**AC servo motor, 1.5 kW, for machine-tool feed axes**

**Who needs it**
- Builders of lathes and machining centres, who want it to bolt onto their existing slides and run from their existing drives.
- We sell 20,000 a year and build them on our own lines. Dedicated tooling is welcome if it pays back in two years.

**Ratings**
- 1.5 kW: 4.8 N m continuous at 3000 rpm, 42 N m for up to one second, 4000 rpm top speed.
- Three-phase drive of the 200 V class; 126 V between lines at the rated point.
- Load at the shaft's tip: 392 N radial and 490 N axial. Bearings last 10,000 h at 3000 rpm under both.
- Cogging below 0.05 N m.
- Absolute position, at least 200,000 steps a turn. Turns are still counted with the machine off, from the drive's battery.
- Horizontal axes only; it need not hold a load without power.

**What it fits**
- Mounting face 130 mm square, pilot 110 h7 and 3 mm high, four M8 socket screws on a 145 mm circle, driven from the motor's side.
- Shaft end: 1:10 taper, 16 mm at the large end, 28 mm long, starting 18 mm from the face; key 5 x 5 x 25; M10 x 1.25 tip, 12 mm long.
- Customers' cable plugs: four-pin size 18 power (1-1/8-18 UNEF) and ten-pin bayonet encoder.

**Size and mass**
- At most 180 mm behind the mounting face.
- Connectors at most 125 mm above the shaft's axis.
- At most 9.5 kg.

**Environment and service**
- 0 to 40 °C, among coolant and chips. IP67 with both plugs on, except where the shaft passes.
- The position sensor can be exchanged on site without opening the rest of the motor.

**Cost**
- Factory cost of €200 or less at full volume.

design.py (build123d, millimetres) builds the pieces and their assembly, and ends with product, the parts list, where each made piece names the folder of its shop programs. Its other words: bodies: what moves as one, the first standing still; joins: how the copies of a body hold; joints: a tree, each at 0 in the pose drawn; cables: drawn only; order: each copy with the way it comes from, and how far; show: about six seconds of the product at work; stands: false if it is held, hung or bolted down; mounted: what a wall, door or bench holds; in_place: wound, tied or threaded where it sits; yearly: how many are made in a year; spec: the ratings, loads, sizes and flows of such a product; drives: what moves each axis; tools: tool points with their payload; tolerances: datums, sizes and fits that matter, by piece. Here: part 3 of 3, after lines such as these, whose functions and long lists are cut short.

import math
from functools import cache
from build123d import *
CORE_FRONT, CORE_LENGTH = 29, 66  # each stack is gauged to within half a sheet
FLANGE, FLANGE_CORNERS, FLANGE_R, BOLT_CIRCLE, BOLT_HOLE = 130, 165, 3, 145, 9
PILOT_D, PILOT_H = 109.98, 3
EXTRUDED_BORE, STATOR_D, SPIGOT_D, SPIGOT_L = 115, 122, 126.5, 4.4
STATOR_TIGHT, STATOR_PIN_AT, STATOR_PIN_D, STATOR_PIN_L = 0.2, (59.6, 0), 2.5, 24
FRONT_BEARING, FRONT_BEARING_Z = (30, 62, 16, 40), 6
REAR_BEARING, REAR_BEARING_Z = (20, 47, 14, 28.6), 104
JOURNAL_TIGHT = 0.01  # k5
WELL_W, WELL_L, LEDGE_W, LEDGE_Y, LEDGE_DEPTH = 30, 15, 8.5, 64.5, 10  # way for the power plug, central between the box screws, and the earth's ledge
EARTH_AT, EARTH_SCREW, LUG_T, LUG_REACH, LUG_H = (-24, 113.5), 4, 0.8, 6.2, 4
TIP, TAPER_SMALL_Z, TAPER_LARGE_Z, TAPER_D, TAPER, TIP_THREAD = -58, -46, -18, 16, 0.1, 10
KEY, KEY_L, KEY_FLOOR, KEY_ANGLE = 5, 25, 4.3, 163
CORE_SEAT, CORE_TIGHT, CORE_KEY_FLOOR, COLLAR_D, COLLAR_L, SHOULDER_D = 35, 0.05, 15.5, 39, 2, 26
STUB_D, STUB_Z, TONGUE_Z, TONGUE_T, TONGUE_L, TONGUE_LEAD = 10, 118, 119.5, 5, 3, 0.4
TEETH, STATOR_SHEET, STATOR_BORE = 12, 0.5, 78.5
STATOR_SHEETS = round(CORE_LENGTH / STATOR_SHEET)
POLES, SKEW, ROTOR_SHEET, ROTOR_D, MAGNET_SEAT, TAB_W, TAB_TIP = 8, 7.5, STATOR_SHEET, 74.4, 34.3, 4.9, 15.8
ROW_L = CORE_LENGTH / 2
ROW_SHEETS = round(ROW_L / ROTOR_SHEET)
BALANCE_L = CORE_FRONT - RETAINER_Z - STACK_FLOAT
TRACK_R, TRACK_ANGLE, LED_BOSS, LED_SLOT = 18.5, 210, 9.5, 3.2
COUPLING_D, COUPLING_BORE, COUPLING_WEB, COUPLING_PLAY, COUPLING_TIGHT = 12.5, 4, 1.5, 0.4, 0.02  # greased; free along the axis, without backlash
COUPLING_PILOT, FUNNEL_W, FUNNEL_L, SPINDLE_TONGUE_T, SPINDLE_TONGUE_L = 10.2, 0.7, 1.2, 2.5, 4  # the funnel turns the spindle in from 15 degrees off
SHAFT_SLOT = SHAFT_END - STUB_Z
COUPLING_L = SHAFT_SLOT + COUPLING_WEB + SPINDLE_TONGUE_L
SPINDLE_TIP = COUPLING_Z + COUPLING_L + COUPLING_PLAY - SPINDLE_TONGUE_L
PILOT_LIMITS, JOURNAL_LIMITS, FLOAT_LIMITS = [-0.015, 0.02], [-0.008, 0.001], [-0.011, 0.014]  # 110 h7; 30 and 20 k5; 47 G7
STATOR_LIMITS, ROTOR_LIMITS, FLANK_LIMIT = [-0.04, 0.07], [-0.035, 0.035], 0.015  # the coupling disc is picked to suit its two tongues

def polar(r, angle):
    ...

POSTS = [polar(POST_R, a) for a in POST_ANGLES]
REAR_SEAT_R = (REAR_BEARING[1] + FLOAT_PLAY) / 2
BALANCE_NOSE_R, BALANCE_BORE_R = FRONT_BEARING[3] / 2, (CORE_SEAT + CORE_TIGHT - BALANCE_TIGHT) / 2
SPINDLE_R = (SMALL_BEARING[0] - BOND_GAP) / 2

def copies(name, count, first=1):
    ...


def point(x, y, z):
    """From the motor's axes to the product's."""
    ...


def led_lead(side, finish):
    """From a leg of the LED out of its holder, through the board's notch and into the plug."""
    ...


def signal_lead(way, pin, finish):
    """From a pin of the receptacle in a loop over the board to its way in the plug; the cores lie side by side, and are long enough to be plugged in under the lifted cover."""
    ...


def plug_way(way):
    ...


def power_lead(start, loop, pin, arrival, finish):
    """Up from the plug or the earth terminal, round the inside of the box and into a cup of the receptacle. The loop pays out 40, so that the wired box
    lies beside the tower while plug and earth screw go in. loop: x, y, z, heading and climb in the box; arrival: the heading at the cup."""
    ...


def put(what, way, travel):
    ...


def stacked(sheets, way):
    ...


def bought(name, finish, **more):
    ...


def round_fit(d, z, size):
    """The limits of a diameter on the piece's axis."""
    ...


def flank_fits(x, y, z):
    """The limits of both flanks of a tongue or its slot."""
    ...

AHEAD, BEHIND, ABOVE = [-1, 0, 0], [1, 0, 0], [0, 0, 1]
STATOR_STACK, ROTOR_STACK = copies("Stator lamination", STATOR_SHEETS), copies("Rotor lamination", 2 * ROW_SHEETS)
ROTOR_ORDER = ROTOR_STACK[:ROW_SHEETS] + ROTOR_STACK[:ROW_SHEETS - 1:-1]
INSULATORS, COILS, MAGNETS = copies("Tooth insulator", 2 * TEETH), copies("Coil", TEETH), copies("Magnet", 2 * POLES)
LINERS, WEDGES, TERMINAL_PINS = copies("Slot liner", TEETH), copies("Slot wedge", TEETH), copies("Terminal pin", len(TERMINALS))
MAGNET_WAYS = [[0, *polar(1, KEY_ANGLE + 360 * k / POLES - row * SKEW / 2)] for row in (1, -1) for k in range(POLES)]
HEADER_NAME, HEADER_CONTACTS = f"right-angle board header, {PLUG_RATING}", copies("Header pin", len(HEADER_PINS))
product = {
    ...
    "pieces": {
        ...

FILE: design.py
        "Signal plug": bought("plug JST GH, 8 ways", "white plastic", material="PA6", grams=0.2),
        "LED socket": bought("board socket JST GH, 2 ways, side entry", "white plastic", material="PA6", grams=0.1),
        "LED plug": bought("plug JST GH, 2 ways", "white plastic", material="PA6", grams=0.1),
    },
    "bodies": {
        "frame": ["Frame-1"],
        "rotor": ["Shaft-1", *ROTOR_STACK, *MAGNETS, "Magnet band-1", *copies("Balance ring", 2), "Key-1", "Shaft washer-1", "Lock nut-1", "Circlip-1", "Front bearing inner-1",
                  "Rear bearing inner-1", "Coupling disc-1", "Encoder spindle-1", *copies("Encoder bearing inner", 2), "Code disc-1", "Turn magnet-1"],
    },
    "joins": [
        # Both stacks are bonded by their baking varnish
        *[[a, b, "glue"] for stack in (STATOR_STACK, ROTOR_ORDER) for a, b in zip(stack, stack[1:])],
        # Frame, rotor stack, balance rings and main bearings are put on hot: their press fits are shrink fits
        *[[sheet, "Frame-1", "press"] for sheet in STATOR_STACK],
        *[[sheet, "Shaft-1", "press"] for sheet in ROTOR_STACK],
        # The impregnating varnish bonds liners, insulators and wedges in the core, and the connection ring on its pegs
        *[[liner_copy, STATOR_STACK[STATOR_SHEETS // 2], "glue"] for liner_copy in LINERS],
        *[[cap, STATOR_STACK[0 if k < TEETH else -1], "glue"] for k, cap in enumerate(INSULATORS)],
        *[[wedge_copy, liner_copy, "glue"] for wedge_copy, liner_copy in zip(WEDGES, LINERS)],
        *[["Connection ring-1", cap, "glue"] for cap in INSULATORS[TEETH:]],
        *[[COILS[k % TEETH], cap, "tie"] for k, cap in enumerate(INSULATORS)],
        *[[pin, INSULATORS[TEETH + k // 2], "press"] for k, pin in enumerate(TERMINAL_PINS)],
        *[[pin, other, "solder"] for k, pin in enumerate(TERMINAL_PINS) for other in (COILS[k // 2], "Connection ring-1")],
        *[[contact, "Connection ring-1", "solder"] for contact in HEADER_CONTACTS],
        *[[magnet_copy, ROTOR_STACK[k // POLES * ROW_SHEETS + ROW_SHEETS // 2], "glue"] for k, magnet_copy in enumerate(MAGNETS)],
        *[["Magnet band-1", magnet_copy, "glue"] for magnet_copy in MAGNETS],
        *[[piece, "Shaft-1", "press"] for piece in (*copies("Balance ring", 2), "Front bearing inner-1", "Rear bearing inner-1", "Key-1")],
        ["Circlip-1", "Shaft-1", "snap"], ["Oil seal-1", "Front bracket-1", "press"],
        *[[pin, "Frame-1", "press"] for pin in (*copies("Dowel", 2), "Stator pin-1")],
        *[[ring, "Encoder base-1", "glue"] for ring in copies("Encoder bearing outer", 2)],
        *[[ring, "Encoder spindle-1", "glue"] for ring in copies("Encoder bearing inner", 2)],
        ["Code disc-1", "Encoder spindle-1", "glue"], ["Turn magnet-1", "Encoder spindle-1", "glue"], ["Encoder LED-1", "Encoder base-1", "glue"], ["Encoder mask-1", "Photo sensor-1", "glue"],
        *[[part, "Encoder board-1", "solder"] for part in ("Photo sensor-1", "Signal socket-1", "LED socket-1")],
        # Each plug is held by its own latch, which is not drawn
        ["Power plug-1", "Power header-1", "press"], ["Signal plug-1", "Signal socket-1", "press"], ["LED plug-1", "LED socket-1", "press"],
    ],

    # The shrink fits stay tight when hot, the inner rings don't creep, and the coupling has no backlash
    "tolerances": {
        "Frame": {"features": [round_fit(STATOR_D, CORE_FRONT + ROW_L, "JS6")]},
        "Stator lamination": {"features": [round_fit(STATOR_D + STATOR_TIGHT, STATOR_SHEET / 2, STATOR_LIMITS)]},
        "Rotor lamination": {"features": [round_fit(CORE_SEAT, ROTOR_SHEET / 2, ROTOR_LIMITS)]},
        "Balance ring": {"features": [round_fit(2 * BALANCE_BORE_R, BALANCE_L / 2, "JS7")]},
        "Front bracket": {"features": [round_fit(PILOT_D, -PILOT_H / 2, PILOT_LIMITS)]},
        "Rear bracket": {"features": [round_fit(2 * REAR_SEAT_R, z, FLOAT_LIMITS) for z in (REAR_BEARING_Z, STUB_Z)]},
        "Shaft": {"features": [
            *[round_fit(bearing[0] + JOURNAL_TIGHT, z + bearing[2] / 2, JOURNAL_LIMITS) for bearing, z in ((FRONT_BEARING, FRONT_BEARING_Z), (REAR_BEARING, REAR_BEARING_Z))],
            round_fit(CORE_SEAT + CORE_TIGHT, CORE_FRONT + ROW_L, "h5"), *flank_fits(0, TONGUE_T / 2, TONGUE_Z + TONGUE_L / 2)]},
        "Encoder spindle": {"features": flank_fits(SPINDLE_TONGUE_T / 2, 0, SPINDLE_TIP + SPINDLE_TONGUE_L / 2)},
        "Coupling disc": {"features": [*flank_fits(0, (TONGUE_T - COUPLING_TIGHT) / 2, SHAFT_SLOT - TONGUE_L / 2),
                                       *flank_fits((SPINDLE_TONGUE_T - COUPLING_TIGHT) / 2, SPINDLE_R, COUPLING_L - SPINDLE_TONGUE_L / 2)]},
    },
    "joints": [{"name": "shaft", "type": "hinge", "on": "frame", "moves": "rotor", "at": point(0, 0, FRONT_BEARING_Z + FRONT_BEARING[2] / 2), "axis": BEHIND}],
    # 4 coils of 75 turns in parallel, 0.15 ohm a phase, in star: 125 V between lines at 3000 rpm (119 V warm), 167 V at the top speed.
    #   4.8 N m take 7.3 A, the 9 N m of a stall 14 A; the teeth saturate above 40 A, so that the peak takes 80 A, advanced by 20 degrees.
    "drives": [{"joint": "shaft", "by": ["Coil-1", "Magnet-1"], "rated": 4.8, "peak": 42, "speed": 4000 * 6, "brake": False}],  # all coils drive all magnets; one of each is named
    "tools": [{"on": "Shaft-1", "at": point(0, 0, TIP), "payload_kg": 40}],
    # Motor rail: the 200 V drive in its cabinet, 3 x 0 to 200 V: 126 V and 8 A rated, 170 V at the top speed, 14 A at stall, 80 A for a second.
    #   Pins A, B, C of the power receptacle -> three ETFE leads of 1.5 mm2 -> power plug and header -> planes U, V, W of the connection ring -> terminal pins -> coils -> star plane.
    #   Insert 18-10: seen on the pins, A to D run clockwise from the key. U, V, W turn the shaft clockwise, seen on its tip (IEC 60034-8).
    #   The receptacle bears 23 A for good; the second at 80 A warms its contacts by 30 K and the leads by 17 K.
    #   Pin D -> earth lead -> ring terminal on bare metal of the rear bracket; the screws bond the other castings to it.
    # There is no brake and no fan. Fuses, current limit, overload trip and stop button are the cabinet's: the drive cuts the phases and brakes dynamically.
    "cables": [
        power_lead(plug_way(0), [(10.1, 0.1, 8.7, 254, 14), (5.3, -11.4, 10.2, 212, 0), (-7.1, -10, 7.7, 128, -17), (-7.7, -1.1, 6.4, 63, 9)], (-1, 1), 30, "red plastic"),
        power_lead(plug_way(1), [(3.6, 8.5, 8.4, 146, 7), (-12.2, 5.3, 14.6, 247, 9), (-7.1, -9.6, 11.2, 342, -32), (1.4, -5.2, 6.1, 63, -7)], (1, 1), 90, "white plastic"),
        power_lead(plug_way(2), [(4, -9.3, 8.5, 216, 2), (-11, -6.8, 4.1, 123, -3), (-4.7, 11.7, 4.1, 11, -2), (5.8, 5.2, 4.6, 285, 10)], (1, -1), 215, "black plastic"),
        power_lead(point(EARTH_AT[0], LEDGE_Y + LUG_H, EARTH_AT[1] - LUG_REACH),
                   [(11.4, -5.6, 8.9, 53, 17), (9.9, 8.5, 10, 128, 1), (-1.3, 11.1, 6.5, 212, -25), (-4.8, 3.3, 4.7, 273, 9)], (-1, -1), 300, "green plastic"),
        *[signal_lead(way, pin, f"{colour} plastic") for way, (pin, colour) in enumerate([
            ((0, -1), "grey"), ((1, -1), "orange"), ((-0.5, 0), "white"), ((0.5, 0), "yellow"), ((1.5, 0), "green"), ((1, 1), "blue"), ((0, 1), "black"), ((-1, 1), "red")])],
        led_lead(-1, "red plastic"), led_lead(1, "black plastic"),
    ],
    "order": [
        {"put": ["Frame-1"]}, put("Stator pin-1", AHEAD, 30),
        {"group": "ring", "steps": [{"put": ["Connection ring-1"]}, put(["Power header-1", *HEADER_CONTACTS], BEHIND, 10)]},
        {"group": "stator", "steps": [
            *stacked(STATOR_STACK, BEHIND), put(LINERS, BEHIND, 75), put(INSULATORS[:TEETH], AHEAD, 10), put(INSULATORS[TEETH:], BEHIND, 10), put(TERMINAL_PINS, BEHIND, 12),
            {"put": COILS, "in_place": "wound"}, put(WEDGES, BEHIND, 85), put("@ring", BEHIND, 10)]},
        put("@stator", BEHIND, 90),  # the cooled frame then goes back to the lathe for its rear spigot, and is painted
        put("Dowel-1", AHEAD, 10), put("Dowel-2", BEHIND, 10), put("Frame O-ring-1", AHEAD, 8), put("Frame O-ring-2", BEHIND, 15),
        {"group": "rear row", "steps": stacked(ROTOR_ORDER[:ROW_SHEETS], AHEAD)}, {"group": "front row", "steps": stacked(ROTOR_ORDER[ROW_SHEETS:], AHEAD)},
        {"group": "rotor", "steps": [
            {"put": ["Shaft-1"]}, put("Balance ring-1", AHEAD, 160), put("@rear row", AHEAD, 155), put("@front row", AHEAD, 125), put("Balance ring-2", AHEAD, 90),
            *[put(magnet_copy, way, 10) for magnet_copy, way in zip(MAGNETS, MAGNET_WAYS)], {"put": ["Magnet band-1"], "in_place": "wound"},
            put(["Rear bearing inner-1", "Rear bearing outer-1"], BEHIND, 25), put("Bearing retainer-1", AHEAD, 90),
            put(["Front bearing inner-1", "Front bearing outer-1"], AHEAD, 85), put("Circlip-1", AHEAD, 70), put("Front bracket-1", AHEAD, 85),
            put(copies("Seal washer", 4), AHEAD, 10), put(copies("Retainer screw", 4), AHEAD, 35)]},
        put("@rotor", AHEAD, 115), put(copies("Lock washer M5", 4), AHEAD, 10), put(copies("Front screw", 4), AHEAD, 30),
        {"group": "rear end", "steps": [{"put": ["Rear bracket-1"]}, put("Wave washer-1", AHEAD, 30), put("Bearing O-ring-1", AHEAD, 15)]},
        put("@rear end", BEHIND, 35), put(copies("Lock washer M5", 4, 5), BEHIND, 10), put(copies("Rear screw", 4), BEHIND, 45),
        # Both receptacles come wired: their leads are soldered on the bench, and pass through box and cover with their plugs
        {"group": "box", "steps": [
            {"put": ["Connector box-1"]}, put("Receptacle gasket-1", ABOVE, 10), put("Power receptacle-1", ABOVE, 20),
            put(copies("Lock washer M3", 4, 5), ABOVE, 20), put(copies("Receptacle screw", 4), ABOVE, 30)]},
        put("Box gasket-1", ABOVE, 10), put("Power plug-1", ABOVE, 30), put("Earth terminal-1", ABOVE, 12), put("Lock washer M4-5", ABOVE, 12), put("Earth screw-1", ABOVE, 20),
        put("@box", ABOVE, 15), put(copies("Lock washer M3", 4), ABOVE, 25), put(copies("Box screw", 4), ABOVE, 30),
        put("Oil seal-1", AHEAD, 65),
        {"group": "board", "steps": [{"put": ["Encoder board-1"]}, put(["Signal socket-1", "LED socket-1"], BEHIND, 10), put("Photo sensor-1", AHEAD, 10), put("Encoder mask-1", AHEAD, 10)]},
        {"group": "spindle", "steps": [{"put": ["Encoder spindle-1"]}, put("Code disc-1", BEHIND, 10), put("Turn magnet-1", BEHIND, 10)]},
        {"group": "cover", "steps": [
            {"put": ["Encoder cover-1"]}, put("Signal O-ring-1", ABOVE, 10), put("Signal receptacle-1", ABOVE, 18),
            put(copies("Lock washer M2.5", 4), ABOVE, 15), put(copies("Signal screw", 4), ABOVE, 20)]},
        {"group": "encoder", "steps": [
            {"put": ["Encoder base-1"]}, *[put([f"Encoder bearing inner-{k}", f"Encoder bearing outer-{k}"], AHEAD, 25) for k in (1, 2)], put("Pilot O-ring-1", AHEAD, 8),
            put("Encoder LED-1", BEHIND, 15), put("@spindle", BEHIND, 25), put("@board", BEHIND, 10), put(copies("Lock washer M2.5", len(POSTS), 5), BEHIND, 10), put(copies("Board screw", len(POSTS)), BEHIND, 10),
            put("LED plug-1", [0, *polar(1, TRACK_ANGLE)], 6), put("Signal plug-1", [0, 0, -1], 6),
            put("Cover O-ring-1", BEHIND, 30), put("@cover", BEHIND, 30), put(copies("Lock washer M3", 4, 9), BEHIND, 35), put(copies("Cover screw", 4), BEHIND, 40)]},
        # The encoder goes on with its tongue marked to the key; the funnel of the coupling turns it the rest of the way
        put("Coupling disc-1", BEHIND, 10), put("@encoder", BEHIND, 15),
        put(copies("Plain washer M4", 4), BEHIND, 35), put(copies("Lock washer M4", 4), BEHIND, 35), put(copies("Encoder screw", 4), BEHIND, 55),
        put("Key-1", [0, *polar(1, KEY_ANGLE)], 10), put("Shaft washer-1", AHEAD, 15), put("Lock nut-1", AHEAD, 15),
    ],
    "show": [{"move": {"shaft": 90}, "seconds": 0.7}, {"move": {"shaft": 180}, "seconds": 0.7}, {"move": {"shaft": 1260}, "seconds": 2.4, "steady": True}, {"move": {"shaft": 0}, "seconds": 2.4}],
    "spec": {
        "grams": 8300, "size": [220, FLANGE, 177.5], "volts": 126, "watts": 1500, "ip": 67,  # the volts are the drive's at the rated point, not the mains'; IP67 holds with both plugs on, and not at the shaft
        "mates": [["Front bracket-1", f"PCD {BOLT_CIRCLE}"], ["Shaft-1", "M10x1.25"]],
        "loads": [{"on": "Shaft-1", "newtons": 392, "way": [0, 0, -1], "at": point(0, 0, TIP)}, {"on": "Shaft-1", "newtons": 490, "way": BEHIND, "at": point(0, 0, TIP)}, {"joint": "shaft", "newton_metres": 42}],
    },
    "stands": False, "mounted": ["Front bracket-1"],  # bolted to the machine by its flange
}
